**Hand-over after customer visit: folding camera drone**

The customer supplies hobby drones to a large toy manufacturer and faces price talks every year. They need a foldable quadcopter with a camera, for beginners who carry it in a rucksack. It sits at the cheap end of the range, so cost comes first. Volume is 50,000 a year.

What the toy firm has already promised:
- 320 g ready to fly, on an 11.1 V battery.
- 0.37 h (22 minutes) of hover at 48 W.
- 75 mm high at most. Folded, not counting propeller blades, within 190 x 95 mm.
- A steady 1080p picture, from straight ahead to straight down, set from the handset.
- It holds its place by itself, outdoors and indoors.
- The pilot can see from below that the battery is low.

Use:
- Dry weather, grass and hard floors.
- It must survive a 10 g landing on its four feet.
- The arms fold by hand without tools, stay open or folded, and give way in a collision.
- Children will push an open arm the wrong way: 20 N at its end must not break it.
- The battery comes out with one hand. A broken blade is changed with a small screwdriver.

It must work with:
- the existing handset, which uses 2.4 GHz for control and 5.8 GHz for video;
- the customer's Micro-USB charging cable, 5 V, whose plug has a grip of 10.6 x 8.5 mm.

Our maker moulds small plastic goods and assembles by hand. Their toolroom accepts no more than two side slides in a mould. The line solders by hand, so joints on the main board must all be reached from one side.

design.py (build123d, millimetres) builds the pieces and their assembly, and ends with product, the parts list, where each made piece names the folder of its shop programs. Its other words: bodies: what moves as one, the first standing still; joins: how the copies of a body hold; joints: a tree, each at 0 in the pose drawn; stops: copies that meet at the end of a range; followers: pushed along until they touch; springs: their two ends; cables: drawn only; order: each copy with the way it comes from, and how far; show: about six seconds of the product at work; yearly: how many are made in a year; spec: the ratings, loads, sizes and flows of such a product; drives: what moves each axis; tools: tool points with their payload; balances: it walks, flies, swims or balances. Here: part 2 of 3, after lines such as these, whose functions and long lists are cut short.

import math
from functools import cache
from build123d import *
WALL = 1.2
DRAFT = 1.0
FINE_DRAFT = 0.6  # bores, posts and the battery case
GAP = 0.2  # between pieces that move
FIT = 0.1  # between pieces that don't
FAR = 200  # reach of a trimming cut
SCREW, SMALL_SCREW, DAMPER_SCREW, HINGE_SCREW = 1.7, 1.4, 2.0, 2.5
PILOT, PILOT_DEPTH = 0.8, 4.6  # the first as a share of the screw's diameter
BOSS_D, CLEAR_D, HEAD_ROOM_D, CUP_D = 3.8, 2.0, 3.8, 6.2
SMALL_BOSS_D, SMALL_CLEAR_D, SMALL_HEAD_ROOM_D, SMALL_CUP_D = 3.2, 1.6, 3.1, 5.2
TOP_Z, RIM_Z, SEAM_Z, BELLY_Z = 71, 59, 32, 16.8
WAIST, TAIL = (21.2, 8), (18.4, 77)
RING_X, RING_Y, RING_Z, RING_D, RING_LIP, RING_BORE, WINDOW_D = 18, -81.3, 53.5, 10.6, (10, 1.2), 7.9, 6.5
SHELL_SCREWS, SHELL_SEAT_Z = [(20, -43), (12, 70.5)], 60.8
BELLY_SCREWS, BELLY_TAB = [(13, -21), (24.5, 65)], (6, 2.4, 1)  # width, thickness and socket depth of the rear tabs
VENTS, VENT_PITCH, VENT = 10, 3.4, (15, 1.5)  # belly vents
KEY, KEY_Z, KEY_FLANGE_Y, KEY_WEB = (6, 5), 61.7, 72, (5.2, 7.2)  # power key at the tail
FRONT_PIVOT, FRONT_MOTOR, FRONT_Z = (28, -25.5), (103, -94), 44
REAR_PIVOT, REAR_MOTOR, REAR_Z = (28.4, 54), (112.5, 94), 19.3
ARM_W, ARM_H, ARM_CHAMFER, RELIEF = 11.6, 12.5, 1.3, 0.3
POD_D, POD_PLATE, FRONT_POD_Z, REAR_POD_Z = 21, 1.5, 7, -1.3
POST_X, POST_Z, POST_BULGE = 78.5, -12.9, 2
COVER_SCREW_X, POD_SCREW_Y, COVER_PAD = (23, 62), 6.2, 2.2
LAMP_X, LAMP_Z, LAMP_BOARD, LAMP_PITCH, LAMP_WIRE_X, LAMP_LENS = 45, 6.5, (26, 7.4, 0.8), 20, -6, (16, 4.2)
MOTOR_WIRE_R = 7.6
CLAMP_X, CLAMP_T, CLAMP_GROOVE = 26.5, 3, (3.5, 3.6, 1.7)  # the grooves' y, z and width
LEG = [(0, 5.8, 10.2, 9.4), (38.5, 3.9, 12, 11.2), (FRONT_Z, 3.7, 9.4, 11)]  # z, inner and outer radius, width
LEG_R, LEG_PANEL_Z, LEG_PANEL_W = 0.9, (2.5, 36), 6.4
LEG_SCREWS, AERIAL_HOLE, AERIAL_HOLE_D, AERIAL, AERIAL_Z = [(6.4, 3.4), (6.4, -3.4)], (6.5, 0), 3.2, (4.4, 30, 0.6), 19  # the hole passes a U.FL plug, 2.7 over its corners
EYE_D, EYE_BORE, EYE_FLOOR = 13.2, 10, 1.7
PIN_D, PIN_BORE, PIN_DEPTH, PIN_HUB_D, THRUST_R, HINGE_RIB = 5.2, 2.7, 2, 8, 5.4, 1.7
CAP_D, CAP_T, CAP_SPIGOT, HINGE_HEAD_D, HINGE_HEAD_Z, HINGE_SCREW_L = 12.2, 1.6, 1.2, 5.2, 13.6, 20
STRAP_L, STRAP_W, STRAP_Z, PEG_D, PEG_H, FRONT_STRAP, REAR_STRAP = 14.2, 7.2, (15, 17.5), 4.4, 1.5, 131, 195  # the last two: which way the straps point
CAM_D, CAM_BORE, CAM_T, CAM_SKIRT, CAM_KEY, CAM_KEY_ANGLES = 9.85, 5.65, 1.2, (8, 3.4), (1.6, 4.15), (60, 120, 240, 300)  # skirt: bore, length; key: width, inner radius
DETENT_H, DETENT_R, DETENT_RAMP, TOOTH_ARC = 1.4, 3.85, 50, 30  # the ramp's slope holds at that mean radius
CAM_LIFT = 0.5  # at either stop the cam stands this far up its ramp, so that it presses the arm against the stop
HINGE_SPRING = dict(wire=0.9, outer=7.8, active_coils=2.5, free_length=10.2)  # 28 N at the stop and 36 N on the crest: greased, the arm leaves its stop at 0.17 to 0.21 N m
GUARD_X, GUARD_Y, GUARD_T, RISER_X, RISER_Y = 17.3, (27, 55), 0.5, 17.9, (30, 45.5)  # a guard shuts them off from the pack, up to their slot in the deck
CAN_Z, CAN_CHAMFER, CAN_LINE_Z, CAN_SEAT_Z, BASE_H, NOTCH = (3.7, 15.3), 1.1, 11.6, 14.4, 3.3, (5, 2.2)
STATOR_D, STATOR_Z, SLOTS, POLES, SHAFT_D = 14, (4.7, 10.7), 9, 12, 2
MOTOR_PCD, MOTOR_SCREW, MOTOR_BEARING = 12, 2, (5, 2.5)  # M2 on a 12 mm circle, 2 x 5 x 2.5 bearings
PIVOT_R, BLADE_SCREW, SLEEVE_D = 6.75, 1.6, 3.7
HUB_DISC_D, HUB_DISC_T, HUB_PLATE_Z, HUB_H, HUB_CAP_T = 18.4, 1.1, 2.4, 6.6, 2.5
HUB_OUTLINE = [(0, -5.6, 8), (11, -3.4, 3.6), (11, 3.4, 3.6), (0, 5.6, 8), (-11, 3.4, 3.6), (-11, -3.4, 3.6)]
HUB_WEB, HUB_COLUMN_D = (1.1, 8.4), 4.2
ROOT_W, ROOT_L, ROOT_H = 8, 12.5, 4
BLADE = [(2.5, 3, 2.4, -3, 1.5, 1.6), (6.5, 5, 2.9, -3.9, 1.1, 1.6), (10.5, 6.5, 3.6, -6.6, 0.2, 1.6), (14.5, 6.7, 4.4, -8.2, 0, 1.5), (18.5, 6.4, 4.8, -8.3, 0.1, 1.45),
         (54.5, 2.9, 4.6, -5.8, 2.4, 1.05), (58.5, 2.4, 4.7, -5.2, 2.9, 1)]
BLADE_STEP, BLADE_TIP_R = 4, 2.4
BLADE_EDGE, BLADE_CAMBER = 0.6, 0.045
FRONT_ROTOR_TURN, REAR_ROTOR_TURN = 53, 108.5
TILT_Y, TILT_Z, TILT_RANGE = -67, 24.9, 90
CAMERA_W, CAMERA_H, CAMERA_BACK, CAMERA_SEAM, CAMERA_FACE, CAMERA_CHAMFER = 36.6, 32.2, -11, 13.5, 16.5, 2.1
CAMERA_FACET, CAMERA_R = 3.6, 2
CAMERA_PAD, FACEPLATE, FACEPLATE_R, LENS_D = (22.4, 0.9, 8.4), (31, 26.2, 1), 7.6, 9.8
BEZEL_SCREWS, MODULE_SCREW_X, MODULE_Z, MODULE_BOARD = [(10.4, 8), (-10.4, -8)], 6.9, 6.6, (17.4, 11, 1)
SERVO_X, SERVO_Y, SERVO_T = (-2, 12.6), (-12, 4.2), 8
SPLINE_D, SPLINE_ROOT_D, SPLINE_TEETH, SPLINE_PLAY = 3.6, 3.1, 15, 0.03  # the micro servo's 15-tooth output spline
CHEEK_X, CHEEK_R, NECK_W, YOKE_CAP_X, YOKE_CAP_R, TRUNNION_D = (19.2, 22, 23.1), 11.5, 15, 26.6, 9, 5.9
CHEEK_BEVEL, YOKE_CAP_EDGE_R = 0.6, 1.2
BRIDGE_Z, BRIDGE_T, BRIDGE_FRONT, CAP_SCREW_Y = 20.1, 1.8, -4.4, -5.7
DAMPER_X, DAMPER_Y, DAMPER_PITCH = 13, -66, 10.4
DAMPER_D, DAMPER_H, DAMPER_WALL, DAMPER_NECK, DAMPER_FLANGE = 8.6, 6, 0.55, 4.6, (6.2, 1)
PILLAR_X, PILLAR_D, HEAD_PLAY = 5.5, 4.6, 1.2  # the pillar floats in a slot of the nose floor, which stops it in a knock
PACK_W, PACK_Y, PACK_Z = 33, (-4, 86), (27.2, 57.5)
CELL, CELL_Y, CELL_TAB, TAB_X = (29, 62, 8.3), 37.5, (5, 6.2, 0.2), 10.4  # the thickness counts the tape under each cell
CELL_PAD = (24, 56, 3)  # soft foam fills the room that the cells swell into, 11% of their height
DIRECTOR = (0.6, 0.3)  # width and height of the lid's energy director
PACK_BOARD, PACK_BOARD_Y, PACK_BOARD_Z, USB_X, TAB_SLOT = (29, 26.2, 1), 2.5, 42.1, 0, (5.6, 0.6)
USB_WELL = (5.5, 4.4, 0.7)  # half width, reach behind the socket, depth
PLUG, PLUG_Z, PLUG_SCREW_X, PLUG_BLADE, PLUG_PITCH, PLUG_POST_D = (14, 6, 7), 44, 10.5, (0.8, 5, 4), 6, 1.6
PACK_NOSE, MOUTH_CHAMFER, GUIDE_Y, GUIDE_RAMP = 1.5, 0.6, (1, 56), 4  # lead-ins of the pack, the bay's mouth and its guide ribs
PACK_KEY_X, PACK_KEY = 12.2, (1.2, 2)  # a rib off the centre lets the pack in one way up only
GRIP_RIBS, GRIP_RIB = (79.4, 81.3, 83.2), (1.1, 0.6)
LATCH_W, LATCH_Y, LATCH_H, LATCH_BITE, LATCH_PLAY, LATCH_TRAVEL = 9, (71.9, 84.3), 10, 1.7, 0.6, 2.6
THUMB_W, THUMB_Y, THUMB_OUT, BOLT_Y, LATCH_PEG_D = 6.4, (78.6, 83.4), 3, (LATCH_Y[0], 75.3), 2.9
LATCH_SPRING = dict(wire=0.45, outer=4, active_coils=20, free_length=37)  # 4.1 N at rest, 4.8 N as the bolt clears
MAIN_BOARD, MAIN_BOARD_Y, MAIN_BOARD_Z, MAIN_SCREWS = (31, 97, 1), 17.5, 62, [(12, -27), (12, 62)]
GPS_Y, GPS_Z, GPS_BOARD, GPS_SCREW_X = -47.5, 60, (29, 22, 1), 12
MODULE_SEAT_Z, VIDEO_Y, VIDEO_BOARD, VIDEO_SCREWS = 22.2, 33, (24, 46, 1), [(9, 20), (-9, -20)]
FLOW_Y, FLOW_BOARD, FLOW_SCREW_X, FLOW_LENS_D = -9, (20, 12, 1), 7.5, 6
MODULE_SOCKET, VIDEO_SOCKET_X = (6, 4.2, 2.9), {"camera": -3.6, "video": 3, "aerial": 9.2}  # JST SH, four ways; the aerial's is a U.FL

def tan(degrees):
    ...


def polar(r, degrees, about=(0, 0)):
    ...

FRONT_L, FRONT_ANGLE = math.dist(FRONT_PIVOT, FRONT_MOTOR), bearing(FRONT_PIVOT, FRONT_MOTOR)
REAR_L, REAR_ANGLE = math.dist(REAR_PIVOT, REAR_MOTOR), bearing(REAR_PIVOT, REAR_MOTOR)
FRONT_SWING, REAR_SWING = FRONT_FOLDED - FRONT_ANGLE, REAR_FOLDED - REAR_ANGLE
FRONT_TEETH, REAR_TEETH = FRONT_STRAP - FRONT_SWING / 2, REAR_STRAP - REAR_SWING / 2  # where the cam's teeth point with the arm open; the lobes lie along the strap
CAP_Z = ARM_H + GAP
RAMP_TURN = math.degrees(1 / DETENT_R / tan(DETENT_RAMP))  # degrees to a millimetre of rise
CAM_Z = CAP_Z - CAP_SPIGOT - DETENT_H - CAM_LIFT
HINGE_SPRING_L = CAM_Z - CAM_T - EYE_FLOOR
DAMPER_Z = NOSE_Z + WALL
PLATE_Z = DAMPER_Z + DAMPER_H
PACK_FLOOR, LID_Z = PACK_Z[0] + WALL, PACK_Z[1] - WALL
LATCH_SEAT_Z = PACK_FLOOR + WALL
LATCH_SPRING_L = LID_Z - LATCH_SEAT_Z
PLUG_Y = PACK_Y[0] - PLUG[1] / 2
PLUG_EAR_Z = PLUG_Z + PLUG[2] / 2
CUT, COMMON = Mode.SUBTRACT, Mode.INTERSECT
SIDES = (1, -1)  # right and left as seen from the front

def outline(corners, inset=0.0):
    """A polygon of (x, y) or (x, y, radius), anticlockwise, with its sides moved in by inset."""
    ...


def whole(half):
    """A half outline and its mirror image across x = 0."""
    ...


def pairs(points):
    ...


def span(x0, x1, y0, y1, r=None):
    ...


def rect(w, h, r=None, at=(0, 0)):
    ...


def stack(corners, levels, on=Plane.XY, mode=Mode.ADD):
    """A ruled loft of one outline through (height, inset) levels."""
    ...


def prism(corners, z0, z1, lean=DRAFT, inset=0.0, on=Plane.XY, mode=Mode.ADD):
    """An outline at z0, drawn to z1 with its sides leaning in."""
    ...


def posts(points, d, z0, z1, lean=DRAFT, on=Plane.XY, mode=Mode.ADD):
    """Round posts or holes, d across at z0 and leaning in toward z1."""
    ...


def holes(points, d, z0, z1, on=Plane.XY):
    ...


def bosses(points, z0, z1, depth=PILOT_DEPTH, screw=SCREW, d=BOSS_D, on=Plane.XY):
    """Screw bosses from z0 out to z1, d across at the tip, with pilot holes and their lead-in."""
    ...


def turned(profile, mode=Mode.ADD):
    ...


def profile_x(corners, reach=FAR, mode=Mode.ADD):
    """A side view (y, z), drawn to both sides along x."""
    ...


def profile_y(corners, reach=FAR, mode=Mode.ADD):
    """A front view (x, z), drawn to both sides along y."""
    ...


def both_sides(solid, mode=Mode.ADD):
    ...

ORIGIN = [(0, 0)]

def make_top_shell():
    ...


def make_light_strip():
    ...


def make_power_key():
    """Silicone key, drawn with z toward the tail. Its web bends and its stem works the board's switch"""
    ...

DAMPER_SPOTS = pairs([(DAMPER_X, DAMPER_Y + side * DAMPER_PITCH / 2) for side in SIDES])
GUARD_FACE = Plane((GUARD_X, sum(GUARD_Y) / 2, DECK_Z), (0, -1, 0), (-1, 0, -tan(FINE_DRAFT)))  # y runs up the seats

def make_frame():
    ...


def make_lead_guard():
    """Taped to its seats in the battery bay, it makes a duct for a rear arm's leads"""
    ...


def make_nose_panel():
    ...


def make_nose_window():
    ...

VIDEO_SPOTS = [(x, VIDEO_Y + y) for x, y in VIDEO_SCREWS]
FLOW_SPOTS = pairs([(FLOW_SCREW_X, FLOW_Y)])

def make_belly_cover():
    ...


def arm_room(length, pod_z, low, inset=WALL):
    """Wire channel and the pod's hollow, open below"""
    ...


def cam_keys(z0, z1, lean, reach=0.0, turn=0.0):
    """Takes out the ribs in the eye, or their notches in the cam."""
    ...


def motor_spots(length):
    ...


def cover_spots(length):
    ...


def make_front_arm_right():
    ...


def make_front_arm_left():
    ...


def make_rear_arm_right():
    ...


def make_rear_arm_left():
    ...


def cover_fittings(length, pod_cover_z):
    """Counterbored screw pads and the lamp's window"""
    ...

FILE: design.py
def make_front_arm_cover():
    """Closes the channel; its thick end carries the leg"""
    with BuildPart() as cover:
        prism(span(EYE_D / 2 + 0.4, FAR, -FAR, FAR), 0, WALL, 0)
        posts([(FRONT_L, 0)], POD_D - 1, WALL, COVER_PAD, 30)
        add(arm_room(FRONT_L, FRONT_POD_Z, -1, WALL + FIT), mode=COMMON)
        cover_fittings(FRONT_L, 0)
        axis = Plane((FRONT_L, 0, 0))
        holes(LEG_SCREWS, CLEAR_D, 0, COVER_PAD, axis)
        holes([AERIAL_HOLE], AERIAL_HOLE_D, 0, COVER_PAD, axis)
    return cover.part


def riser(inset, z0, z1, mode=Mode.ADD):
    """The bulging inner face of the rear post, and all that lies outboard of it."""
    x = POST_X - POST_BULGE
    return prism([(x - 1.2, 0, 6), (x + 4.4, -9), (x + 4.4, -POD_D), (REAR_L + POD_D, -POD_D), (REAR_L + POD_D, POD_D), (x + 4.4, POD_D), (x + 4.4, 9)], z0, z1, DRAFT, inset, mode=mode)


def make_rear_arm_cover():
    """Closes the channel, steps down the post and closes the pod."""
    with BuildPart() as cover:
        prism(span(EYE_D / 2 + 0.4, POST_X + 2, -FAR, FAR), 0, WALL, 0)
        riser(0, WALL, POST_Z)
        riser(WALL, WALL, POST_Z + WALL, CUT)
        add(arm_room(REAR_L, REAR_POD_Z, -REAR_Z, WALL + FIT), mode=COMMON)
        prism(span(REAR_L + 8.4, FAR, -FAR, FAR), -REAR_Z, 0, 0, mode=CUT)
        cover_fittings(REAR_L, POST_Z)
    return cover.part


def make_lamp_lens():
    """Flush in the arm's cover"""
    with BuildPart() as lens:
        prism(rect(*LAMP_LENS, 1.8), WALL, 0)
        prism(rect(*LAMP_LENS, 1.8), WALL, WALL + 1, inset=-1.2)
        prism(rect(*LAMP_LENS, 1.8), WALL + 1, WALL, 5, 0.9, mode=CUT)
    return lens.part


def clamp_outline():
    y, z, w = CLAMP_GROOVE
    half, top, r = ARM_W / 2 - WALL, ARM_H - WALL, w / 2 - FIT
    groove = [(half - FIT, z - w / 2), (y, z - w / 2, r), (y, z + w / 2, r), (half - FIT, z + w / 2)]
    return whole([(half, WALL - 0.3), *groove, (half - GAP, top - 0.6), (half - 0.8, top)])


def make_cable_clamp():
    """Squeezed between the arm's roof and cover, it presses the leads against the side walls"""
    with BuildPart() as clamp:
        prism(clamp_outline(), 0, CLAMP_T, 0)
    return clamp.part


def board(size, spots=(), r=1.5, d=CLEAR_D):
    prism(rect(*size[:2], r), 0, size[2], 0)
    if spots:
        holes(spots, d, 0, size[2])


def make_lamp_board():
    with BuildPart() as pcb:
        board(LAMP_BOARD, pairs([(LAMP_PITCH / 2, 0)]), 1)
    return pcb.part


LEG_SLOPE = math.degrees(math.atan2(LEG[1][2] - LEG[0][2], LEG[1][0]))
LEG_FACE = Plane((LEG[0][2], 0, 0), (0, 1, 0), (1, 0, -tan(LEG_SLOPE)))  # y runs up the leg's outer face
LEG_PANEL = span(-LEG_PANEL_W / 2, LEG_PANEL_W / 2, *LEG_PANEL_Z, 1.2)


def leg_hollow():
    """Behind the leg's panel"""
    with BuildPart() as hollow:
        prism(LEG_PANEL, 0, -8, DRAFT, 0.7, Plane(LEG_FACE.origin + Vector(2, 0, 0), (0, 1, 0), (1, 0, 0)))
        profile_y([(0, 0), (LEG[0][1] + WALL, 0), (LEG[1][1] + WALL, LEG[1][0]), (0, LEG[1][0])], mode=CUT)
    return hollow.part


def leg_holes():
    """For the two screws and the aerial's lead"""
    with BuildPart() as pins:
        posts(LEG_SCREWS, SCREW * PILOT, FRONT_Z, FRONT_Z - PILOT_DEPTH, 0)
        posts([AERIAL_HOLE], AERIAL_HOLE_D, FRONT_Z, FRONT_Z - 10, FINE_DRAFT)
    return pins.part


def make_leg():
    """About the motor's axis, x outward. It is hollow for an aerial."""
    sections = []
    for z, inner, outer, w in LEG:
        narrow = w / 2 - (outer - inner) * tan(1.5)
        sections.append(Plane.XY.offset(z) * outline([(inner, -narrow, LEG_R), (outer, -w / 2, LEG_R), (outer, w / 2, LEG_R), (inner, narrow, LEG_R)]))
    with BuildPart() as leg:
        loft(sections, ruled=True)
        profile_y([(0, -1), (LEG[0][2] + 1, -1), (LEG[0][2] + 1, -tan(DRAFT)), (0, LEG[0][2] * tan(DRAFT))], mode=CUT)
        prism(LEG_PANEL, 1, -WALL, 3, -FIT, LEG_FACE, CUT)
        add([leg_hollow(), leg_holes()], mode=CUT)
    return leg.part


def make_leg_panel():
    with BuildPart() as panel:
        prism(LEG_PANEL, 1, 0, 3, FIT)
    return panel.part


def make_aerial():
    """Printed dipole with meandered arms, stuck to the back of the leg's panel"""
    with BuildPart() as strip:
        board(AERIAL, r=0.5)
    return strip.part


# ================================================================ Hinge parts
def ramps(arc, z, way, d):
    """Two opposite teeth on z, arc degrees wide at the top, with helical flanks and blunt crests."""
    levels = [(0, arc / 2 + DETENT_H * RAMP_TURN), (DETENT_H - GAP, arc / 2 + GAP * RAMP_TURN), (DETENT_H, arc / 2 - 2)]
    wedge = [(PIN_BORE / 2 + GAP, -1), (EYE_D / 2, -1), (EYE_D / 2, 0), (EYE_D / 2, 1), (PIN_BORE / 2 + GAP, 1)]
    with BuildPart() as teeth:
        for turn in (0, 180):
            loft([Plane.XY.offset(z + way * h) * outline([polar(r, turn + side * half) for r, side in wedge]) for h, half in levels], ruled=True)
        posts(ORIGIN, d, z, z + way * DETENT_H, 0, mode=COMMON)
    add(teeth.part)


def make_hinge_cam():
    """From the face that carries its teeth. Its skirt reaches over the spring and slides on the eye's ribs."""
    end = -CAM_T - CAM_SKIRT[1]
    with BuildPart() as cam:
        posts(ORIGIN, CAM_D, 0, end, FINE_DRAFT)
        posts(ORIGIN, CAM_SKIRT[0], -CAM_T, end, -FINE_DRAFT, mode=CUT)
        cam_keys(0, end, -FINE_DRAFT, 0.25)
        ramps(TOOTH_ARC, 0, 1, CAM_D - GAP)
        holes(ORIGIN, CAM_BORE, -CAM_T, DETENT_H)
    return cam.part


STRAP = [(1.5, -STRAP_W / 2, 0.5), *((STRAP_L + STRAP_W / 2, s * STRAP_W / 2, STRAP_W / 2 - GAP) for s in (-1, 1)), (1.5, STRAP_W / 2, 0.5)]


def pin_bore():
    with BuildPart() as bore:
        posts(ORIGIN, PIN_BORE, -PIN_DEPTH, HINGE_HEAD_Z, -FINE_DRAFT)
    return bore.part


def hinge_cap(swing):
    """Pin, cap and strap in one. The spigot is the eye's second bearing; the cam's teeth cross the lobes once in a swing."""
    r, top, face = EYE_BORE / 2 + 0.02, CAP_Z + CAP_T, CAP_Z - CAP_SPIGOT
    with BuildPart() as riser:
        prism(STRAP, STRAP_Z[0], top, -DRAFT)
        posts(ORIGIN, CAP_D, CAP_Z, STRAP_Z[0], 0, mode=COMMON)
    with BuildPart() as cap:
        turned([(0, face), (r - GAP, face), (r, face + GAP), (r, CAP_Z), (CAP_D / 2, CAP_Z), (CAP_D / 2, top), (0, top)])
        posts(ORIGIN, PIN_D, 0.3 - PIN_DEPTH, face, -FINE_DRAFT)
        posts(ORIGIN, PIN_D, 0.3 - PIN_DEPTH, -PIN_DEPTH, 45)
        ramps(abs(swing) - TOOTH_ARC - 2 * (DETENT_H - CAM_LIFT) * RAMP_TURN, face, -1, 2 * (r - GAP) - FIT)
        add(riser.part)
        prism(STRAP, *STRAP_Z)
        add(pin_bore(), mode=CUT)
        posts(ORIGIN, HINGE_HEAD_D, HINGE_HEAD_Z, STRAP_Z[1], -FINE_DRAFT, mode=CUT)
        posts([(STRAP_L, 0)], PEG_D + FIT, STRAP_Z[0] + PEG_H + FIT, STRAP_Z[0], -DRAFT, mode=CUT)
        holes([(STRAP_L, 0)], CLEAR_D, *STRAP_Z)
    return cap.part


def make_hinge_cap():
    return hinge_cap(FRONT_SWING)


def make_rear_hinge_cap():
    return hinge_cap(REAR_SWING)


def coil(spring, length):
    with BuildPart() as tube:
        posts(ORIGIN, spring["outer"], 0, length, 0)
        holes(ORIGIN, spring["outer"] - 2 * spring["wire"], 0, length)
    return tube.part


def make_hinge_spring():
    return coil(HINGE_SPRING, HINGE_SPRING_L)


# ================================================================ Motor and propeller
BLADE_PIVOTS = pairs([(PIVOT_R, 0)])
BEARING_Z = (1.2, STATOR_Z[1] - MOTOR_BEARING[1])


def make_motor_stator():
    """Base with its four notches, bearing tube and nine wound teeth."""
    with BuildPart() as stator:
        posts(ORIGIN, POD_D, 0, BASE_H, 0)
        posts(ORIGIN, MOTOR_BEARING[0] + 1.2, BASE_H, STATOR_Z[1], 0)
        with PolarLocations(POD_D / 2, 4):
            Box(2 * (POD_D / 2 - MOTOR_WIRE_R + 1.4), NOTCH[0], 2 * NOTCH[1], mode=CUT)
        with BuildSketch(Plane.XY.offset(STATOR_Z[0])):
            Circle(STATOR_D / 2)
            Circle(STATOR_D / 2 - 0.7, mode=CUT)
            with PolarLocations(STATOR_D / 2, SLOTS, 180 / SLOTS):
                Rectangle(3, 1.1, mode=CUT)
        extrude(amount=STATOR_Z[1] - STATOR_Z[0])
        with Locations((0, 0, sum(STATOR_Z) / 2)), PolarLocations(4.7, SLOTS):
            Box(3.6, 1.9, STATOR_Z[1] - STATOR_Z[0] + 1.4)
        holes(ORIGIN, MOTOR_BEARING[0] - 1, 0, STATOR_Z[1] + 1)
        holes(ORIGIN, MOTOR_BEARING[0], 0, BEARING_Z[0] + MOTOR_BEARING[1])
        holes(ORIGIN, MOTOR_BEARING[0], BEARING_Z[1], STATOR_Z[1] + 1)
        holes(motor_spots(0), MOTOR_SCREW, 0, BASE_H)
    return stator.part


def make_motor_bearing():
    with BuildPart() as ring:
        posts(ORIGIN, MOTOR_BEARING[0], 0, MOTOR_BEARING[1], 0)
        holes(ORIGIN, SHAFT_D + 0.04, 0, MOTOR_BEARING[1])
    return ring.part


def make_motor_rotor():
    """Can with twelve magnets, shaft, thrust collar and clip."""
    r, s, (z0, z1), seat = POD_D / 2, SHAFT_D / 2, CAN_Z, HUB_DISC_D / 2 + FIT
    tip, clip = CAN_SEAT_Z + HUB_H + HUB_CAP_T - 0.3, BEARING_Z[0] - 0.05
    with BuildPart() as rotor:
        turned([(0, 0.3), (s + 0.7, 0.3), (s + 0.7, clip), (s, clip), (s, STATOR_Z[1] + 0.05), (s + 0.5, STATOR_Z[1] + 0.05), (s + 0.5, 12), (r - WALL, 12), (r - WALL, z0), (r, z0),
                (r, CAN_LINE_Z - 0.15), (r - 0.15, CAN_LINE_Z), (r, CAN_LINE_Z + 0.15), (r, z1 - CAN_CHAMFER), (r - CAN_CHAMFER, z1), (seat, z1), (seat, CAN_SEAT_Z), (s, CAN_SEAT_Z), (s, tip), (0, tip)])
        with Locations((0, 0, sum(STATOR_Z) / 2)), PolarLocations(STATOR_D / 2 + 1.4, POLES):
            Box(2.2, 3.2, STATOR_Z[1] - STATOR_Z[0])
        holes(BLADE_PIVOTS, BLADE_SCREW, 12, CAN_SEAT_Z)
    return rotor.part


def make_propeller_hub():
    with BuildPart() as hub:
        posts(ORIGIN, HUB_DISC_D, 0, HUB_DISC_T)
        prism(HUB_OUTLINE, HUB_DISC_T, HUB_PLATE_Z, inset=0.3)
        posts(BLADE_PIVOTS, SLEEVE_D, HUB_PLATE_Z, HUB_H, FINE_DRAFT)
        posts(ORIGIN, HUB_COLUMN_D, HUB_PLATE_Z, HUB_H)
        prism(rect(*HUB_WEB), HUB_PLATE_Z, HUB_H, FINE_DRAFT)
        holes(BLADE_PIVOTS, BLADE_SCREW + GAP, 0, HUB_H)
        holes(ORIGIN, SHAFT_D + FIT, 0, HUB_H)
    return hub.part


def make_propeller_cap():
    with BuildPart() as cap:
        stack(HUB_OUTLINE, [(0, 0), (HUB_CAP_T - 0.7, 0.05), (HUB_CAP_T, 0.75)])
        holes(BLADE_PIVOTS, BLADE_SCREW + GAP, 0, HUB_CAP_T)
        holes(BLADE_PIVOTS, HEAD_ROOM_D, HUB_CAP_T - 1.4, HUB_CAP_T)
        holes(ORIGIN, SHAFT_D + FIT, 0, HUB_CAP_T)
    return cap.part


def blade_stations():
    """The blade's rows at even steps; between two given rows it tapers straight."""
    rows = []
    for a, b in zip(BLADE, BLADE[1:]):
        steps = round((b[0] - a[0]) / BLADE_STEP)
        rows += [tuple(u + (v - u) * k / steps for u, v in zip(a, b)) for k in range(steps)]
    return [*rows, BLADE[-1]]


def camber_line(row, hand):
    """Trailing edge, crest and leading edge of one blade station."""
    x, lead_y, lead_z, trail_y, trail_z, _ = row
    trail, lead = Vector(x, hand * trail_y, trail_z), Vector(x, hand * lead_y, lead_z)
    return trail, trail + (lead - trail) * 0.55 + Vector(0, 0, BLADE_CAMBER * (lead - trail).length), lead


def aerofoil(row, hand):
    trail, crest, lead = camber_line(row, hand)
    edge, belly = Vector(0, 0, BLADE_EDGE / 2), Vector(0, 0, row[5] / 2)
    return Face(Wire([Edge.make_spline([trail + edge, crest + belly, lead + edge]), Edge.make_line(lead + edge, lead - edge),
                      Edge.make_spline([lead - edge, crest - belly, trail - edge]), Edge.make_line(trail - edge, trail + edge)]))


def blade(hand):
    """hand 1 turns anticlockwise seen from above, -1 clockwise."""
    root = [(-ROOT_W / 2, -ROOT_W / 2, ROOT_W / 2 - 0.05), (7, -ROOT_W / 2, 3), (ROOT_L, -2.4, 2.4), (ROOT_L, ROOT_W / 2, 3), (-ROOT_W / 2, ROOT_W / 2, ROOT_W / 2 - 0.05)]
    tip, lead_y, _, trail_y = BLADE[-1][:4]
    y0, y1 = sorted((hand * (trail_y - 0.5), hand * (lead_y + 0.5)))
    with BuildPart() as corners:  # the tip's corners are rounded
        prism(span(tip - BLADE_TIP_R, tip + 1, y0 - 1, y1 + 1), 0, 2 * ROOT_H, 0)
        prism(span(0, tip + FIT, y0, y1, BLADE_TIP_R), 0, 2 * ROOT_H, 0, mode=CUT)
    with BuildPart() as part:
        stack([(x, hand * y, r) for x, y, r in root][::hand], [(0, 0.5), (0.5, 0), (ROOT_H - 0.6, 0), (ROOT_H, 0.6)])
        loft([aerofoil(row, hand) for row in blade_stations()])
        add(corners.part, mode=CUT)
        holes(ORIGIN, SLEEVE_D + GAP, 0, ROOT_H)
    return part.part


@cache
def make_blade_ccw():
    return blade(1)


def make_blade_cw():
    return mirror(make_blade_ccw(), Plane.XZ)


# ================================================================ Camera and yoke
CAMERA = whole([(CAMERA_W / 2 - CAMERA_FACET, -CAMERA_H / 2, CAMERA_R), (CAMERA_W / 2, CAMERA_FACET - CAMERA_H / 2, CAMERA_R),
                (CAMERA_W / 2, CAMERA_H / 2 - CAMERA_FACET, CAMERA_R), (CAMERA_W / 2 - CAMERA_FACET, CAMERA_H / 2, CAMERA_R)])
CAMERA_TAPER = CAMERA_SEAM * tan(DRAFT)
CAMERA_MOUTH = CAMERA_TAPER + 1.1
BEZEL_SEAT_Z, BEZEL_HEAD_Z = CAMERA_BACK + 2.6, CAMERA_BACK + 1.5
COLLAR_X = CHEEK_X[0] - 0.3


def camera_room(mode=Mode.ADD):
    back = CAMERA_BACK + WALL
    return stack(CAMERA, [(CAMERA_SEAM, CAMERA_MOUTH), (back + 2.3, CAMERA_MOUTH + 0.25), (back, CAMERA_MOUTH + 2.55)], mode=mode)


def make_camera_housing():
    pad_w, pad_h, pad_front = CAMERA_PAD
    pad, back = span(-pad_w / 2, pad_w / 2, CAMERA_H / 2 - 1, CAMERA_H / 2 + pad_h, 0.7), CAMERA_BACK + WALL / 2
    (x0, x1), (y0, y1) = SERVO_X, SERVO_Y
    with BuildPart() as housing:
        stack(CAMERA, [(CAMERA_SEAM, CAMERA_TAPER), (0, 0), (CAMERA_BACK + 3, 0.15), (CAMERA_BACK, 3.15)])
        stack(pad, [(pad_front, 0.55), (pad_front - 0.5, 0.15), (0, 0), (-5.5, 0.1), (-6, 0.55)])
        posts(ORIGIN, 9, -COLLAR_X, COLLAR_X, 0, Plane.YZ)
        camera_room(CUT)
        holes(ORIGIN, TRUNNION_D + GAP, -FAR, FAR, Plane.YZ)
        # Cups for the bezel's screws, and the pocket that takes the servo's torque
        posts(BEZEL_SCREWS, SMALL_CUP_D, BEZEL_SEAT_Z, back, -DRAFT)
        holes(BEZEL_SCREWS, SMALL_HEAD_ROOM_D, BEZEL_HEAD_Z, CAMERA_BACK)
        holes(BEZEL_SCREWS, SMALL_CLEAR_D, BEZEL_HEAD_Z, BEZEL_SEAT_Z)
        for x in (x0 + 2.5, x1 - 6):
            prism(span(x - 0.6, x + 0.6, y0 - 1.4, y1 + 1.4), back, 0, FINE_DRAFT)
        prism(span(x0 - 1.3, x0 + 0.3, -6, 0), back, 0, FINE_DRAFT)
        prism(span(x0, x1, y0, y1), -SERVO_T / 2, 1, -FINE_DRAFT, mode=CUT)
    return housing.part


def make_camera_bezel():
    floor = CAMERA_FACE - FACEPLATE[2]
    with BuildPart() as bezel:
        stack(CAMERA, [(CAMERA_SEAM, CAMERA_TAPER), (CAMERA_FACE - CAMERA_CHAMFER, CAMERA_TAPER + 0.02), (CAMERA_FACE, CAMERA_TAPER + CAMERA_CHAMFER)])
        prism(rect(*FACEPLATE[:2], FACEPLATE_R), floor, CAMERA_FACE, 0, -FIT, mode=CUT)
        # Locating lip, the housing's and the module's bosses, and the finger that holds the servo down
        prism(CAMERA, CAMERA_SEAM, CAMERA_SEAM - 1.2, 3, CAMERA_MOUTH + FIT)
        prism(CAMERA, CAMERA_SEAM - 1.2, floor - WALL, 3, CAMERA_MOUTH + FIT + 1, mode=CUT)
        bosses(BEZEL_SCREWS, floor - WALL / 2, BEZEL_SEAT_Z, 4, SMALL_SCREW, SMALL_BOSS_D)
        bosses(pairs([(MODULE_SCREW_X, 0)]), floor - WALL / 2, MODULE_Z, 4, SMALL_SCREW, SMALL_BOSS_D)
        prism(rect(6, 1.3, None, (6, -8)), floor - WALL / 2, SERVO_T / 2, FINE_DRAFT)
        holes(ORIGIN, LENS_D + GAP, floor - WALL, floor)
    return bezel.part


def make_faceplate():
    with BuildPart() as plate:
        prism(rect(*FACEPLATE[:2], FACEPLATE_R), 0, FACEPLATE[2])
        posts(ORIGIN, LENS_D + GAP, 0, FACEPLATE[2], -15, mode=CUT)
    return plate.part


def make_camera_module():
    """Sensor board, holder and lens, from the board's front face."""
    tip, r = CAMERA_FACE - MODULE_Z - 0.1, LENS_D / 2
    with BuildPart() as module:
        prism(rect(*MODULE_BOARD[:2], 1), -MODULE_BOARD[2], 0, 0)
        prism(rect(LENS_D, LENS_D, 0.5), 0, 3.5, 0, -FIT)
        turned([(0, 3.5), (r, 3.5), (r, tip), (r - 0.6, tip), (r - 1.7, tip - 0.8), (r - 2.6, tip - 0.4), (r - 3.7, tip - 0.15), (0, tip - 0.1)])
        holes(pairs([(MODULE_SCREW_X, 0)]), SMALL_CLEAR_D, -MODULE_BOARD[2], 0)
    return module.part


SPLINE = [polar(d / 2, (k + share) * 360 / SPLINE_TEETH) for k in range(SPLINE_TEETH) for d, share in ((SPLINE_D, -0.1), (SPLINE_D, 0.1), (SPLINE_ROOT_D, 0.4), (SPLINE_ROOT_D, 0.6))]
SPLINE_X = (SERVO_X[1] + 1.2, SERVO_X[1] + 3.8)


def make_servo_case():
    with BuildPart() as case:
        prism(span(*SERVO_Y, -SERVO_T / 2, SERVO_T / 2, 0.6), *SERVO_X, 0, on=Plane.YZ)
        posts(ORIGIN, SERVO_T - 0.6, SERVO_X[1], SPLINE_X[0] - GAP, 0, Plane.YZ)
        posts([(-5, 0)], 4, SERVO_X[1], SPLINE_X[0] - GAP, 0, Plane.YZ)
        holes(ORIGIN, SPLINE_D + 0.04, SERVO_X[1] - 3, SPLINE_X[0], Plane.YZ)
    return case.part


def make_servo_output():
    with BuildPart() as shaft:
        posts(ORIGIN, SPLINE_D, SERVO_X[1] - 3, SPLINE_X[0], 0, Plane.YZ)
        prism(SPLINE, *SPLINE_X, 0, on=Plane.YZ)
    return shaft.part


def cheek(z0, z1, lean=DRAFT, inset=0.0, on=Plane.XY, mode=Mode.ADD, top=BRIDGE_Z):
    """A round end with its neck, seen from the side."""
    with BuildPart() as solid:
        posts(ORIGIN, 2 * (CHEEK_R - inset), z0, z1, lean, on)
        prism(span(-NECK_W / 2, NECK_W / 2, 0, top), z0, z1, lean, inset, on)
    return add(solid.part, mode=mode)


def between_cheeks(top=BRIDGE_Z - BRIDGE_T, mode=Mode.ADD):
    x = lambda z: CHEEK_X[0] - z * tan(FINE_DRAFT)
    return profile_y(whole([(x(-2 * CHEEK_R), -2 * CHEEK_R), (x(top), top)]), mode=mode)


def make_yoke():
    """About the tilt axis, z up."""
    floor = CHEEK_X[0] + WALL
    with BuildPart() as side:
        cheek(CHEEK_X[0] - 0.5, CHEEK_X[1], on=Plane.YZ)
        cheek(CHEEK_X[1], floor, DRAFT, WALL, Plane.YZ, CUT, BRIDGE_Z + 2)  # wire way
        for y in (2.8, -2.8):  # ribs up the neck
            prism(span(y - 0.8, y + 0.8, CHEEK_R / 2, BRIDGE_Z - FIT), floor - GAP, CHEEK_X[1], on=Plane.YZ)
        bosses([(0, CAP_SCREW_Y)], floor - GAP, YOKE_CAP_X - 2.4, 3.6, SMALL_SCREW, SMALL_BOSS_D, Plane.YZ)
        holes(ORIGIN, TRUNNION_D + FIT, 0, FAR, Plane.YZ)
    with BuildPart() as yoke:
        both_sides(side.part)
        between_cheeks(BRIDGE_Z + 1, CUT)
        prism(span(-CHEEK_X[0] - GAP, CHEEK_X[0] + GAP, BRIDGE_FRONT, (NECK_W - GAP) / 2), BRIDGE_Z - BRIDGE_T, BRIDGE_Z, 0)
        prism(rect(2 * PILLAR_X, 1.6, None, (0, DAMPER_Y - TILT_Y)), BRIDGE_Z - GAP, PLATE_Z - TILT_Z, FINE_DRAFT)
        bosses(pairs([(PILLAR_X, DAMPER_Y - TILT_Y)]), BRIDGE_Z - GAP, PLATE_Z - TILT_Z, 6.4, DAMPER_SCREW, PILLAR_D - GAP)
    return yoke.part


def yoke_cap(trunnion_x):
    """Cheek cover with the round cap and a trunnion, z outward along the tilt axis."""
    inner, outer = CHEEK_X[1:]
    seat, screw = YOKE_CAP_X - 1.3, [(0, CAP_SCREW_Y)]
    with BuildPart() as dome:
        posts(ORIGIN, 2 * YOKE_CAP_R, outer, YOKE_CAP_X)
        fillet(dome.edges().filter_by(GeomType.CIRCLE).sort_by(Axis.Z)[-1], YOKE_CAP_EDGE_R)
    cheek(inner, outer - CHEEK_BEVEL, 0, 0.06)
    cheek(outer - CHEEK_BEVEL, outer, 45, 0.06)
    add(dome.part)
    posts(ORIGIN, 2 * (YOKE_CAP_R - WALL), inner, YOKE_CAP_X - WALL, mode=CUT)
    posts(screw, SMALL_CUP_D + 0.4, seat - 1.1, YOKE_CAP_X - WALL / 2, -DRAFT)
    posts(ORIGIN, TRUNNION_D + FIT / 2, YOKE_CAP_X - WALL / 2, trunnion_x + 0.3, FINE_DRAFT)
    posts(ORIGIN, TRUNNION_D - 0.3, trunnion_x + 0.3, trunnion_x, 40)
    holes(screw, SMALL_HEAD_ROOM_D, seat, YOKE_CAP_X)
    holes(screw, SMALL_CLEAR_D, seat - 1.1, seat)


def make_drive_cap():
    """Its trunnion holds the servo's output still, so the servo turns the camera."""
    with BuildPart() as cap:
        yoke_cap(SPLINE_X[0])
        prism(SPLINE, SPLINE_X[0], SPLINE_X[1] + GAP, 0, -SPLINE_PLAY, mode=CUT)
        posts(ORIGIN, SPLINE_D + 0.3, SPLINE_X[0], SPLINE_X[0] + 0.4, 45, mode=CUT)
        posts(ORIGIN, 2.9, SPLINE_X[1], YOKE_CAP_X - WALL, FINE_DRAFT, mode=CUT)
    return cap.part


def make_idle_cap():
    """Its trunnion is slit, and the camera's leads lie in it."""
    x = CAMERA_W / 2 - 2
    with BuildPart() as cap:
        yoke_cap(x)
        posts(ORIGIN, 3.6, x, YOKE_CAP_X - WALL, FINE_DRAFT, mode=CUT)
        prism(span(-1.4, 1.4, 0, TRUNNION_D), x, YOKE_CAP_X - WALL, FINE_DRAFT, mode=CUT)
    return cap.part


def make_damper():
    """Hollow ball about its middle. Its necks button into the nose floor and the plate"""
    (flange_d, flange_h), h, neck, belly = DAMPER_FLANGE, DAMPER_H / 2, DAMPER_NECK / 2, DAMPER_D / 2
    bore, foot, top = neck - DAMPER_WALL - FIT, neck + 0.5, h + WALL + flange_h
    with BuildPart() as damper:
        with BuildSketch(Plane.XZ):
            with BuildLine():
                for s in SIDES:
                    Polyline((foot, s * (h - 0.45)), (foot, s * h), (neck, s * h), (neck, s * (h + WALL)), (flange_d / 2, s * (h + WALL)), (flange_d / 2, s * (top - 0.45)),
                             (neck + GAP, s * top), (bore, s * top), (bore, s * (h - 0.6)))
                ThreePointArc((foot, h - 0.45), (belly, 0), (foot, 0.45 - h))
                ThreePointArc((bore, h - 0.6), (belly - DAMPER_WALL, 0), (bore, 0.6 - h))
            make_face()
        revolve(axis=Axis.Z)
    return damper.part


def make_damper_plate():
    """Carries the yoke's pillar on the dampers. It can't pass the floor's slot, so the head can't come off"""
    size = (2 * DAMPER_X + DAMPER_D - GAP, DAMPER_PITCH + DAMPER_D - GAP)
    with BuildPart() as plate:
        prism(rect(*size, DAMPER_D / 2 - GAP), 0, WALL)
        prism(rect(size[0] - 2, WALL), WALL, 2 * WALL)
        posts(pairs([(PILLAR_X, 0)]), PILLAR_D + 1, WALL, 2 * WALL)
        holes([(x, y - DAMPER_Y) for x, y in DAMPER_SPOTS], DAMPER_NECK, 0, WALL)
        holes(pairs([(PILLAR_X, 0)]), DAMPER_SCREW + GAP, 0, 2 * WALL)
    return plate.part


# ================================================================ Battery
PACK = span(-PACK_W / 2, PACK_W / 2, *PACK_Y, 2)
CASE_RIM = LID_Z - DIRECTOR[1]  # the lid is drawn on its energy director; the weld melts that and lets the lid down
SOCKET = (PLUG[0] - 2, PLUG[2])
SOCKET_NOTCH = span(-SOCKET[0] / 2 - FIT, SOCKET[0] / 2 + FIT, PACK_Y[0] - 2, PACK_Y[0] + 3)
LATCH_SPRING_Y = sum(LATCH_Y) / 2
LATCH_PEG_L = (LATCH_SPRING_L - LATCH_TRAVEL) / 2
BOLT, THUMB = span(-THUMB_W / 2, THUMB_W / 2, *BOLT_Y), span(-THUMB_W / 2, THUMB_W / 2, *THUMB_Y, 1)
PAD = rect(*CELL_PAD[:2], 3)
TAB_Z = [PACK_FLOOR + (k + 0.5) * CELL[2] for k in range(3)]

def nose_chamfer(z, rise, run, y=PACK_Y[0]):
    """Takes off the pack's front edge at height z."""
    profile_x([(y - run, z + 2 * rise), (y - run, z - rise), (y + 2 * run, z - rise)][::1 if rise > 0 else -1], mode=CUT)


@cache
def pack_room():
    with BuildPart() as room:
        prism(PACK, CASE_RIM, PACK_FLOOR, FINE_DRAFT, WALL)
        nose_chamfer(PACK_FLOOR, PACK_NOSE - 0.4, PACK_NOSE - 0.4, PACK_Y[0] + WALL)
        prism(SOCKET_NOTCH, PLUG_Z - SOCKET[1] / 2 - FIT, CASE_RIM, -FINE_DRAFT)
    return room.part


def make_battery_case():
    root, top, wall_x = PACK_FLOOR - GAP, PLUG_Z + 4, PACK_W / 2 - 0.7
    with BuildPart() as side:
        prism(span(LATCH_W / 2 + GAP, LATCH_W / 2 + 1.6, LATCH_Y[0] - 1, PACK_Y[1] - 0.7), root, PACK_FLOOR + LATCH_H + LATCH_TRAVEL, FINE_DRAFT)
        for y in (PACK_BOARD_Y + 0.7, PACK_BOARD_Y - PACK_BOARD[2] - 0.7):
            prism(span(PACK_BOARD[0] / 2 - 1.1, wall_x, y - 0.7, y + 0.7), root, top, FINE_DRAFT)
    with BuildPart() as grips:
        for y in GRIP_RIBS:
            prism(rect(PACK_W + 2 * GRIP_RIB[1], GRIP_RIB[0] + 0.3, 0.5, (0, y)), CASE_RIM, PACK_FLOOR + 4, FINE_DRAFT)
    with BuildPart() as case:
        prism(PACK, CASE_RIM, PACK_Z[0], FINE_DRAFT)
        add(grips.part)
        prism(span(PACK_KEY_X - PACK_KEY[0] / 2, PACK_KEY_X + PACK_KEY[0] / 2, PACK_Y[0] + 1, TAIL[1]), PACK_Z[0], PACK_Z[0] - PACK_KEY[1])
        nose_chamfer(PACK_Z[0] - PACK_KEY[1], PACK_NOSE + PACK_KEY[1], PACK_NOSE + PACK_KEY[1])
        add(pack_room(), mode=CUT)
        prism(span(-wall_x, wall_x, LATCH_Y[0] - 1.6, LATCH_Y[0] - GAP), root, top, FINE_DRAFT)
        both_sides(side.part)
        for opening in (BOLT, THUMB):
            prism(opening, PACK_Z[0], PACK_FLOOR, 0, -GAP, mode=CUT)
    return case.part


def make_battery_lid():
    """Its tongue closes the socket's notch and its peg is the latch's upper stop. Its lip lies at the ends only, clear of the cells."""
    (half, reach, sunk), usb_y = USB_WELL, PACK_BOARD_Y - PACK_BOARD[2] - 1.3
    (w, h), lip_z = DIRECTOR, CASE_RIM - 1
    with BuildPart() as lip:
        prism(PACK, LID_Z, lip_z, 3, WALL + FIT)
        prism(PACK, lip_z, LID_Z, 3, WALL + FIT + 1, mode=CUT)
        prism(span(-FAR, FAR, PACK_BOARD_Y - PACK_BOARD[2] - 0.5, LATCH_Y[0] - 1), lip_z, LID_Z, 0, mode=CUT)
    with BuildPart() as director:
        stack(PACK, [(LID_Z, (WALL - w) / 2), (CASE_RIM, (WALL - FIT) / 2)])
        stack(PACK, [(LID_Z, (WALL + w) / 2), (CASE_RIM, (WALL + FIT) / 2)], mode=CUT)
        prism(SOCKET_NOTCH, CASE_RIM, LID_Z, 0, mode=CUT)
    with BuildPart() as lid:
        prism(PACK, LID_Z, PACK_Z[1])
        nose_chamfer(PACK_Z[1], -MOUTH_CHAMFER, PACK_NOSE)
        add([lip.part, director.part])
        for y in GRIP_RIBS:
            prism(rect(PACK_W - 8, GRIP_RIB[0], 0.4, (0, y)), PACK_Z[1], PACK_Z[1] + GRIP_RIB[1], 5)
        prism(span(-SOCKET[0] / 2, SOCKET[0] / 2, PACK_Y[0], PACK_Y[0] + 1.4), LID_Z, PLUG_Z + SOCKET[1] / 2 + FIT + h, FINE_DRAFT)
        posts([(0, LATCH_SPRING_Y)], LATCH_PEG_D, LID_Z, LID_Z - LATCH_PEG_L, FINE_DRAFT)
        # USB Micro-B: the well takes the plug's 10.6 x 8.5 grip to within 1.3 of the socket's mouth
        prism(span(USB_X - half - 1, USB_X + half + 1, PACK_Y[0] + WALL + FIT, usb_y + reach + 1), LID_Z, LID_Z - sunk)
        prism(span(USB_X - half, USB_X + half, PACK_Y[0] - 2, usb_y + reach, 1), PACK_Z[1] - sunk, PACK_Z[1], -DRAFT, mode=CUT)
        prism(rect(8.6, 3.4, 0.8, (USB_X, usb_y)), lip_z, PACK_Z[1], 0, mode=CUT)
    return lid.part


LATCH = span(-LATCH_W / 2, LATCH_W / 2, *LATCH_Y, 0.6)


def latch_room():
    with BuildPart() as room:
        prism(LATCH, PACK_FLOOR + LATCH_H, LATCH_SEAT_Z, FINE_DRAFT, WALL)
        prism(span(-2, 2, THUMB_Y[0] + 2, THUMB_Y[1] - WALL), LATCH_SEAT_Z, PACK_Z[0] - THUMB_OUT + WALL)
    return room.part


def make_battery_latch():
    """Drawn in place. Its bolt's ramp rides over the belly's catch. Pinching the pack's end presses its button up, and the same grip draws the pack."""
    (y0, y1), tip, button = BOLT_Y, PACK_Z[0] - LATCH_BITE, PACK_Z[0] - THUMB_OUT
    with BuildPart() as latch:
        prism(LATCH, PACK_FLOOR + LATCH_H, PACK_FLOOR, FINE_DRAFT)
        prism(span(-THUMB_W / 2, THUMB_W / 2, y0 + GAP, y1), PACK_FLOOR, tip, FINE_DRAFT)
        profile_x([(y0, tip), (y1 - 0.6, tip), (y0, tip + LATCH_BITE + 0.4)], mode=CUT)
        stack(THUMB, [(PACK_FLOOR, 0), (button + 0.4, 0.05), (button, 0.45)])
        add(latch_room(), mode=CUT)
        posts([(0, LATCH_SPRING_Y)], LATCH_PEG_D, LATCH_SEAT_Z, LATCH_SEAT_Z + LATCH_PEG_L, FINE_DRAFT)
    return latch.part


def make_latch_spring():
    return coil(LATCH_SPRING, LATCH_SPRING_L)


def make_cell():
    with BuildPart() as cell:
        prism(span(-CELL[0] / 2, CELL[0] / 2, 0, CELL[2], 1.5), -CELL[1] / 2, CELL[1] / 2, 0, on=Plane.XZ)
        with Locations(*[(x, -(CELL[1] + CELL_TAB[1]) / 2, CELL[2] / 2) for x, _ in pairs([(TAB_X, 0)])]):
            Box(*CELL_TAB)
    return cell.part


def make_cell_pad():
    with BuildPart() as pad:
        prism(PAD, 0, CELL_PAD[2], 0)
    return pad.part


def make_battery_board():
    """The cells' foil tabs pass its slots and are soldered on its open face, before the block goes into the case."""
    with BuildPart() as pcb:
        board(PACK_BOARD, r=1)
        with BuildSketch(), Locations(*pairs([(TAB_X, z - PACK_BOARD_Z) for z in TAB_Z])):
            SlotOverall(*TAB_SLOT)
        extrude(amount=PACK_BOARD[2], mode=CUT)
    return pcb.part


def make_battery_socket():
    """From the board's face, z toward the plug."""
    depth = PACK_BOARD_Y - PACK_BOARD[2] - PACK_Y[0]
    with BuildPart() as socket:
        prism(rect(*SOCKET, 0.5), 0, depth, 0)
        for x, _ in pairs([(PLUG_PITCH / 2, 0)]):
            prism(rect(*PLUG_BLADE[:2], None, (x, 0)), depth, depth - PLUG_BLADE[2] - 0.5, 0, mode=CUT)
    return socket.part


def make_battery_plug():
    """Two blades toward the tail, two ears under the deck, and two solder posts up through the main board."""
    w, d, h = PLUG
    with BuildPart() as plug:
        Box(w, d, h)
        prism(rect(2 * PLUG_SCREW_X + 5, d, 2), h / 2 - 1, h / 2, 0)
        holes(pairs([(PLUG_SCREW_X, 0)]), CLEAR_D, 0, h)
        with Locations(*[(x, (d + PLUG_BLADE[2]) / 2) for x, _ in pairs([(PLUG_PITCH / 2, 0)])]):
            Box(PLUG_BLADE[0], PLUG_BLADE[2], PLUG_BLADE[1])
        tip = MAIN_BOARD_Z + MAIN_BOARD[2] + 1.5 - PLUG_Z
        posts(pairs([(PLUG_PITCH / 2, 0)]), PLUG_POST_D, h / 2, tip - 0.5, 0)
        posts(pairs([(PLUG_PITCH / 2, 0)]), PLUG_POST_D, tip - 0.5, tip, 45)
    return plug.part


# ================================================================ Boards and modules
MAIN_HOLES = pairs([(x, y - MAIN_BOARD_Y) for x, y in MAIN_SCREWS])


def make_main_board():
    with BuildPart() as pcb:
        board(MAIN_BOARD, MAIN_HOLES, 2)
        holes(pairs([(PLUG_PITCH / 2, PLUG_Y - MAIN_BOARD_Y)]), PLUG_POST_D + GAP, 0, MAIN_BOARD[2])
    return pcb.part


def module_socket(x, size):
    """A socket on top of a module, open toward its front edge."""
    (w, depth, h), y, z = MODULE_SOCKET, -size[1] / 2, size[2]
    prism(span(x - w / 2, x + w / 2, y, y + depth), z, z + h, 0)
    prism(span(x - w / 2 + 0.5, x + w / 2 - 0.5, y, y + depth - 1), z + 0.5, z + h - 0.5, 0, mode=CUT)


def make_satellite_receiver():
    """18 mm ceramic patch above, shield can below."""
    with BuildPart() as module:
        board(GPS_BOARD, pairs([(GPS_SCREW_X, 0)]))
        prism(rect(18, 18, 1.5), GPS_BOARD[2], GPS_BOARD[2] + 4, 0)
        posts([(0, 1.2)], 2.4, GPS_BOARD[2] + 4, GPS_BOARD[2] + 4.6, 30)
        prism(rect(16, 14, 0.5), 0, -2.4, 0)
    return module.part


def make_video_module():
    """Its finned heat spreader faces the belly's vents."""
    with BuildPart() as module:
        board(VIDEO_BOARD, VIDEO_SCREWS)
        prism(rect(20, 33, 0.5), 0, -1.6, 0)
        with Locations((0, 0, -2.4)), GridLocations(1, VENT_PITCH, 1, VENTS - 1):
            Box(20, 1, 1.6)
        for name in ("camera", "video"):
            module_socket(VIDEO_SOCKET_X[name], VIDEO_BOARD)
        posts([(VIDEO_SOCKET_X["aerial"], 2 - VIDEO_BOARD[1] / 2)], 2, VIDEO_BOARD[2], VIDEO_BOARD[2] + 1.25, 0)
    return module.part


def make_flow_camera():
    with BuildPart() as module:
        board(FLOW_BOARD, pairs([(FLOW_SCREW_X, 0)]))
        prism(rect(8, 8, 0.5), 0, -2.6, 0)
        posts(ORIGIN, FLOW_LENS_D, -2.6, -4.6, 0)
        module_socket(0, FLOW_BOARD)
    return module.part


# ================================================================ Standard parts
def make_screw(d, length, head_d, head_h, point=0.0):
    """Pan head with a cross recess."""
    r, tip = d / 2, (d * 0.1, d * point) if point else (d * 0.38, d * 0.12)
    with BuildPart() as screw:
        turned([(0, -length), (tip[0], -length), (r, tip[1] - length), (r, 0), (head_d / 2, 0), (head_d / 2, head_h * 0.55), (head_d * 0.34, head_h), (0, head_h)])
        with Locations((0, 0, head_h)), PolarLocations(0, 2, angular_range=180):
            Box(head_d * 0.55, d * 0.25, head_h, mode=CUT)
    return screw.part


def make_tapping_screw(d, length):
    return make_screw(d, length, 1.9 * d, 0.83 * d, 0.8)


# ================================================================ Places
FLIP = Rot(180, 0, 0)
FORWARD = Rot(90, 0, 0)  # z toward the nose, y up


def sided(point, z, angle, side):
    return Location((side * point[0], point[1], z), (0, 0, 90 + side * (angle - 90)))


FRONT_ARMS = [sided(FRONT_PIVOT, FRONT_Z, FRONT_ANGLE, s) for s in SIDES]
REAR_ARMS = [sided(REAR_PIVOT, REAR_Z, REAR_ANGLE, s) for s in SIDES]
ARMS = FRONT_ARMS + REAR_ARMS
ARM_SIZES = [(FRONT_L, FRONT_POD_Z, 0)] * 2 + [(REAR_L, REAR_POD_Z, POST_Z)] * 2
HINGES = FRONT_ARMS + [arm * Pos(0, 0, ARM_H) * FLIP for arm in REAR_ARMS]
CAMS = [sided(FRONT_PIVOT, FRONT_Z, FRONT_TEETH, s) for s in SIDES] + [sided(REAR_PIVOT, REAR_Z + ARM_H, REAR_TEETH, s) * FLIP for s in SIDES]
CAPS = [sided(FRONT_PIVOT, FRONT_Z, FRONT_STRAP, s) for s in SIDES] + [sided(REAR_PIVOT, REAR_Z + ARM_H, REAR_STRAP, s) * FLIP for s in SIDES]
GUARDS = [Location(GUARD_FACE), Pos(0, sum(GUARD_Y), 0) * Rot(0, 0, 180) * Location(GUARD_FACE)]
MOTORS = [arm * Pos(length, 0, z) for arm, (length, z, _) in zip(ARMS, ARM_SIZES)]
ROTORS = [sided(FRONT_MOTOR, FRONT_Z + FRONT_POD_Z, FRONT_ROTOR_TURN, s) for s in SIDES] + [sided(REAR_MOTOR, REAR_Z + REAR_POD_Z, REAR_ROTOR_TURN, s) for s in SIDES]
SPIN = (-1, 1, 1, -1)  # diagonal rotors turn alike
BLADES = [[rotor * Rot(0, 0, turn) * Pos(PIVOT_R, 0, CAN_SEAT_Z + HUB_PLATE_Z + FIT) for turn in (0, 180)] for rotor in ROTORS]
LEGS = [arm * Pos(FRONT_L, 0, -FRONT_Z) for arm in FRONT_ARMS]
YOKE = Pos(0, TILT_Y, TILT_Z)
HEAD = YOKE * FORWARD
YOKE_CAPS = [YOKE * Location(Plane((0, 0, 0), (0, s, 0), (s, 0, 0))) for s in SIDES]


def at(points, z, place=Location(), turn=Location()):
    return [place * Pos(*p, z) * turn for p in points]


if __name__ == "__main__":
    cover_screw, shell_screw, camera_screw = make_tapping_screw(SCREW, 5), make_tapping_screw(SCREW, 6), make_tapping_screw(SMALL_SCREW, 4)
    hinge_screw, damper_screw = make_tapping_screw(HINGE_SCREW, HINGE_SCREW_L), make_tapping_screw(DAMPER_SCREW, 8)
    motor_screw, blade_screw = make_screw(MOTOR_SCREW, 4, 4, 1.6), make_screw(BLADE_SCREW, 10, 3.2, 1.3)
    front_cover, rear_cover, lamp_lens, lamp_board, leg, leg_panel = make_front_arm_cover(), make_rear_arm_cover(), make_lamp_lens(), make_lamp_board(), make_leg(), make_leg_panel()
    cam, cap, rear_cap, spring = make_hinge_cam(), make_hinge_cap(), make_rear_hinge_cap(), make_hinge_spring()
    damper, window, cell, guard = make_damper(), make_nose_window(), make_cell(), make_lead_guard()
    stator, ball_bearing, can, hub, hub_cap = make_motor_stator(), make_motor_bearing(), make_motor_rotor(), make_propeller_hub(), make_propeller_cap()
    blade_cw, blade_ccw = make_blade_cw(), make_blade_ccw()
    arm_screws = [p for arm, (length, _, low) in zip(ARMS, ARM_SIZES) for spots, z in zip(cover_spots(length), (0, low)) for p in at(spots, z + 1, arm, FLIP)]
    board_screws = [*at(pairs(MAIN_SCREWS), MAIN_BOARD_Z + MAIN_BOARD[2]), *at(pairs([(GPS_SCREW_X, GPS_Y)]), GPS_Z + GPS_BOARD[2]),
                    *at(VIDEO_SPOTS + FLOW_SPOTS, MODULE_SEAT_Z + VIDEO_BOARD[2]), *at(pairs([(PLUG_SCREW_X, PLUG_Y)]), PLUG_EAR_Z - 1, turn=FLIP)]
    camera_screws = [*at(BEZEL_SCREWS, BEZEL_HEAD_Z, HEAD, FLIP), *at(pairs([(MODULE_SCREW_X, 0)]), MODULE_Z - MODULE_BOARD[2], HEAD, FLIP)]
    belly_screws = [*at(pairs(BELLY_SCREWS[:1]), SEAM_Z - WALL, turn=FLIP), *at(pairs(BELLY_SCREWS[1:]), SEAM_Z - BELLY_TAB[1], turn=FLIP)]
    pack_board = Pos(0, PACK_BOARD_Y, PACK_BOARD_Z) * FORWARD

    assembly = Compound(children=[
        Pos() * make_frame(),  # Frame-1
        Pos() * make_top_shell(),  # Top shell-1
        Pos() * make_light_strip(),  # Light strip-1
        Pos() * make_belly_cover(),  # Belly cover-1
        Pos() * make_nose_panel(),  # Nose panel-1
        *[Pos(s * RING_X, RING_Y + 2, RING_Z) * FORWARD * window for s in SIDES],  # Nose window
        Location(Plane((0, KEY_FLANGE_Y, KEY_Z), (-1, 0, 0), (0, 1, 0))) * make_power_key(),  # Power key-1
        *[p * shell_screw for p in at(pairs(SHELL_SCREWS), SHELL_SEAT_Z - WALL, turn=FLIP) + belly_screws],  # Shell screw
        *[p * guard for p in GUARDS],  # Lead guard
        FRONT_ARMS[0] * make_front_arm_right(),  # Front arm right-1
        FRONT_ARMS[1] * make_front_arm_left(),  # Front arm left-1
        REAR_ARMS[0] * make_rear_arm_right(),  # Rear arm right-1
        REAR_ARMS[1] * make_rear_arm_left(),  # Rear arm left-1
        *[arm * front_cover for arm in FRONT_ARMS],  # Front arm cover
        *[arm * rear_cover for arm in REAR_ARMS],  # Rear arm cover
        *[p * cover_screw for p in arm_screws],  # Cover screw
        *[arm * Pos(LAMP_X, 0, 0) * lamp_lens for arm in ARMS],  # Lamp lens
        *[arm * Pos(LAMP_X, 0, LAMP_Z) * FLIP * lamp_board for arm in ARMS],  # Lamp board
        *[arm * Pos(LAMP_X - LAMP_PITCH / 2, 0, LAMP_Z - LAMP_BOARD[2]) * FLIP * cover_screw for arm in ARMS],  # Lamp screw
        *[arm * Location(Plane.YZ.offset(CLAMP_X)) * make_cable_clamp() for arm in ARMS],  # Cable clamp
        *[p * leg for p in LEGS],  # Leg
        *[p * Location(LEG_FACE.offset(-WALL)) * leg_panel for p in LEGS],  # Leg panel
        *[p * Location(LEG_FACE) * Pos(0, AERIAL_Z, -WALL - AERIAL[2]) * make_aerial() for p in LEGS],  # Aerial
        *[q * shell_screw for p in LEGS for q in at(LEG_SCREWS, FRONT_Z + COVER_PAD, p)],  # Leg screw
        *[p * Pos(0, 0, CAM_Z) * cam for p in CAMS],  # Hinge cam
        *[p * Pos(0, 0, EYE_FLOOR) * spring for p in HINGES],  # Hinge spring
        *[p * cap for p in CAPS[:2]],  # Hinge cap
        *[p * rear_cap for p in CAPS[2:]],  # Rear hinge cap
        *[p * Pos(0, 0, HINGE_HEAD_Z) * hinge_screw for p in CAPS],  # Hinge screw
        *[p * Pos(STRAP_L, 0, STRAP_Z[1]) * cover_screw for p in CAPS],  # Strap screw
        *[p * stator for p in MOTORS],  # Motor stator
        *[p * Pos(0, 0, z) * ball_bearing for p in MOTORS for z in BEARING_Z],  # Motor bearing
        *[p * can for p in ROTORS],  # Motor rotor
        *[q * motor_screw for p in MOTORS for q in at(motor_spots(0), -POD_PLATE, p, FLIP)],  # Motor screw
        *[p * Pos(0, 0, CAN_SEAT_Z) * hub for p in ROTORS],  # Propeller hub
        *[p * Pos(0, 0, CAN_SEAT_Z + HUB_H) * hub_cap for p in ROTORS],  # Propeller cap
        *[q * blade_screw for p in ROTORS for q in at(BLADE_PIVOTS, CAN_SEAT_Z + HUB_H + HUB_CAP_T - 1.4, p)],  # Blade screw
        *[p * blade_cw for two, spin in zip(BLADES, SPIN) if spin < 0 for p in two],  # Blade CW
        *[p * blade_ccw for two, spin in zip(BLADES, SPIN) if spin > 0 for p in two],  # Blade CCW
        YOKE * make_yoke(),  # Yoke-1
        YOKE_CAPS[0] * make_drive_cap(),  # Drive cap-1
        YOKE_CAPS[1] * make_idle_cap(),  # Idle cap-1
        *[p * Pos(0, CAP_SCREW_Y, YOKE_CAP_X - 1.3) * camera_screw for p in YOKE_CAPS],  # Cap screw
        *[p * damper for p in at(DAMPER_SPOTS, DAMPER_Z + DAMPER_H / 2)],  # Damper
        Pos(0, DAMPER_Y, PLATE_Z) * make_damper_plate(),  # Damper plate-1
        *[p * damper_screw for p in at(pairs([(PILLAR_X, DAMPER_Y)]), PLATE_Z + 2 * WALL)],  # Damper screw
        HEAD * make_camera_housing(),  # Camera housing-1
        HEAD * make_camera_bezel(),  # Camera bezel-1
        HEAD * Pos(0, 0, CAMERA_FACE - FACEPLATE[2]) * make_faceplate(),  # Faceplate-1
        HEAD * Pos(0, 0, MODULE_Z) * make_camera_module(),  # Camera module-1
        HEAD * make_servo_case(),  # Servo case-1
        YOKE * make_servo_output(),  # Servo output-1
        *[p * camera_screw for p in camera_screws],  # Camera screw
        Pos(0, MAIN_BOARD_Y, MAIN_BOARD_Z) * make_main_board(),  # Main board-1
        Pos(0, GPS_Y, GPS_Z) * make_satellite_receiver(),  # Satellite receiver-1
        Pos(0, VIDEO_Y, MODULE_SEAT_Z) * make_video_module(),  # Video module-1
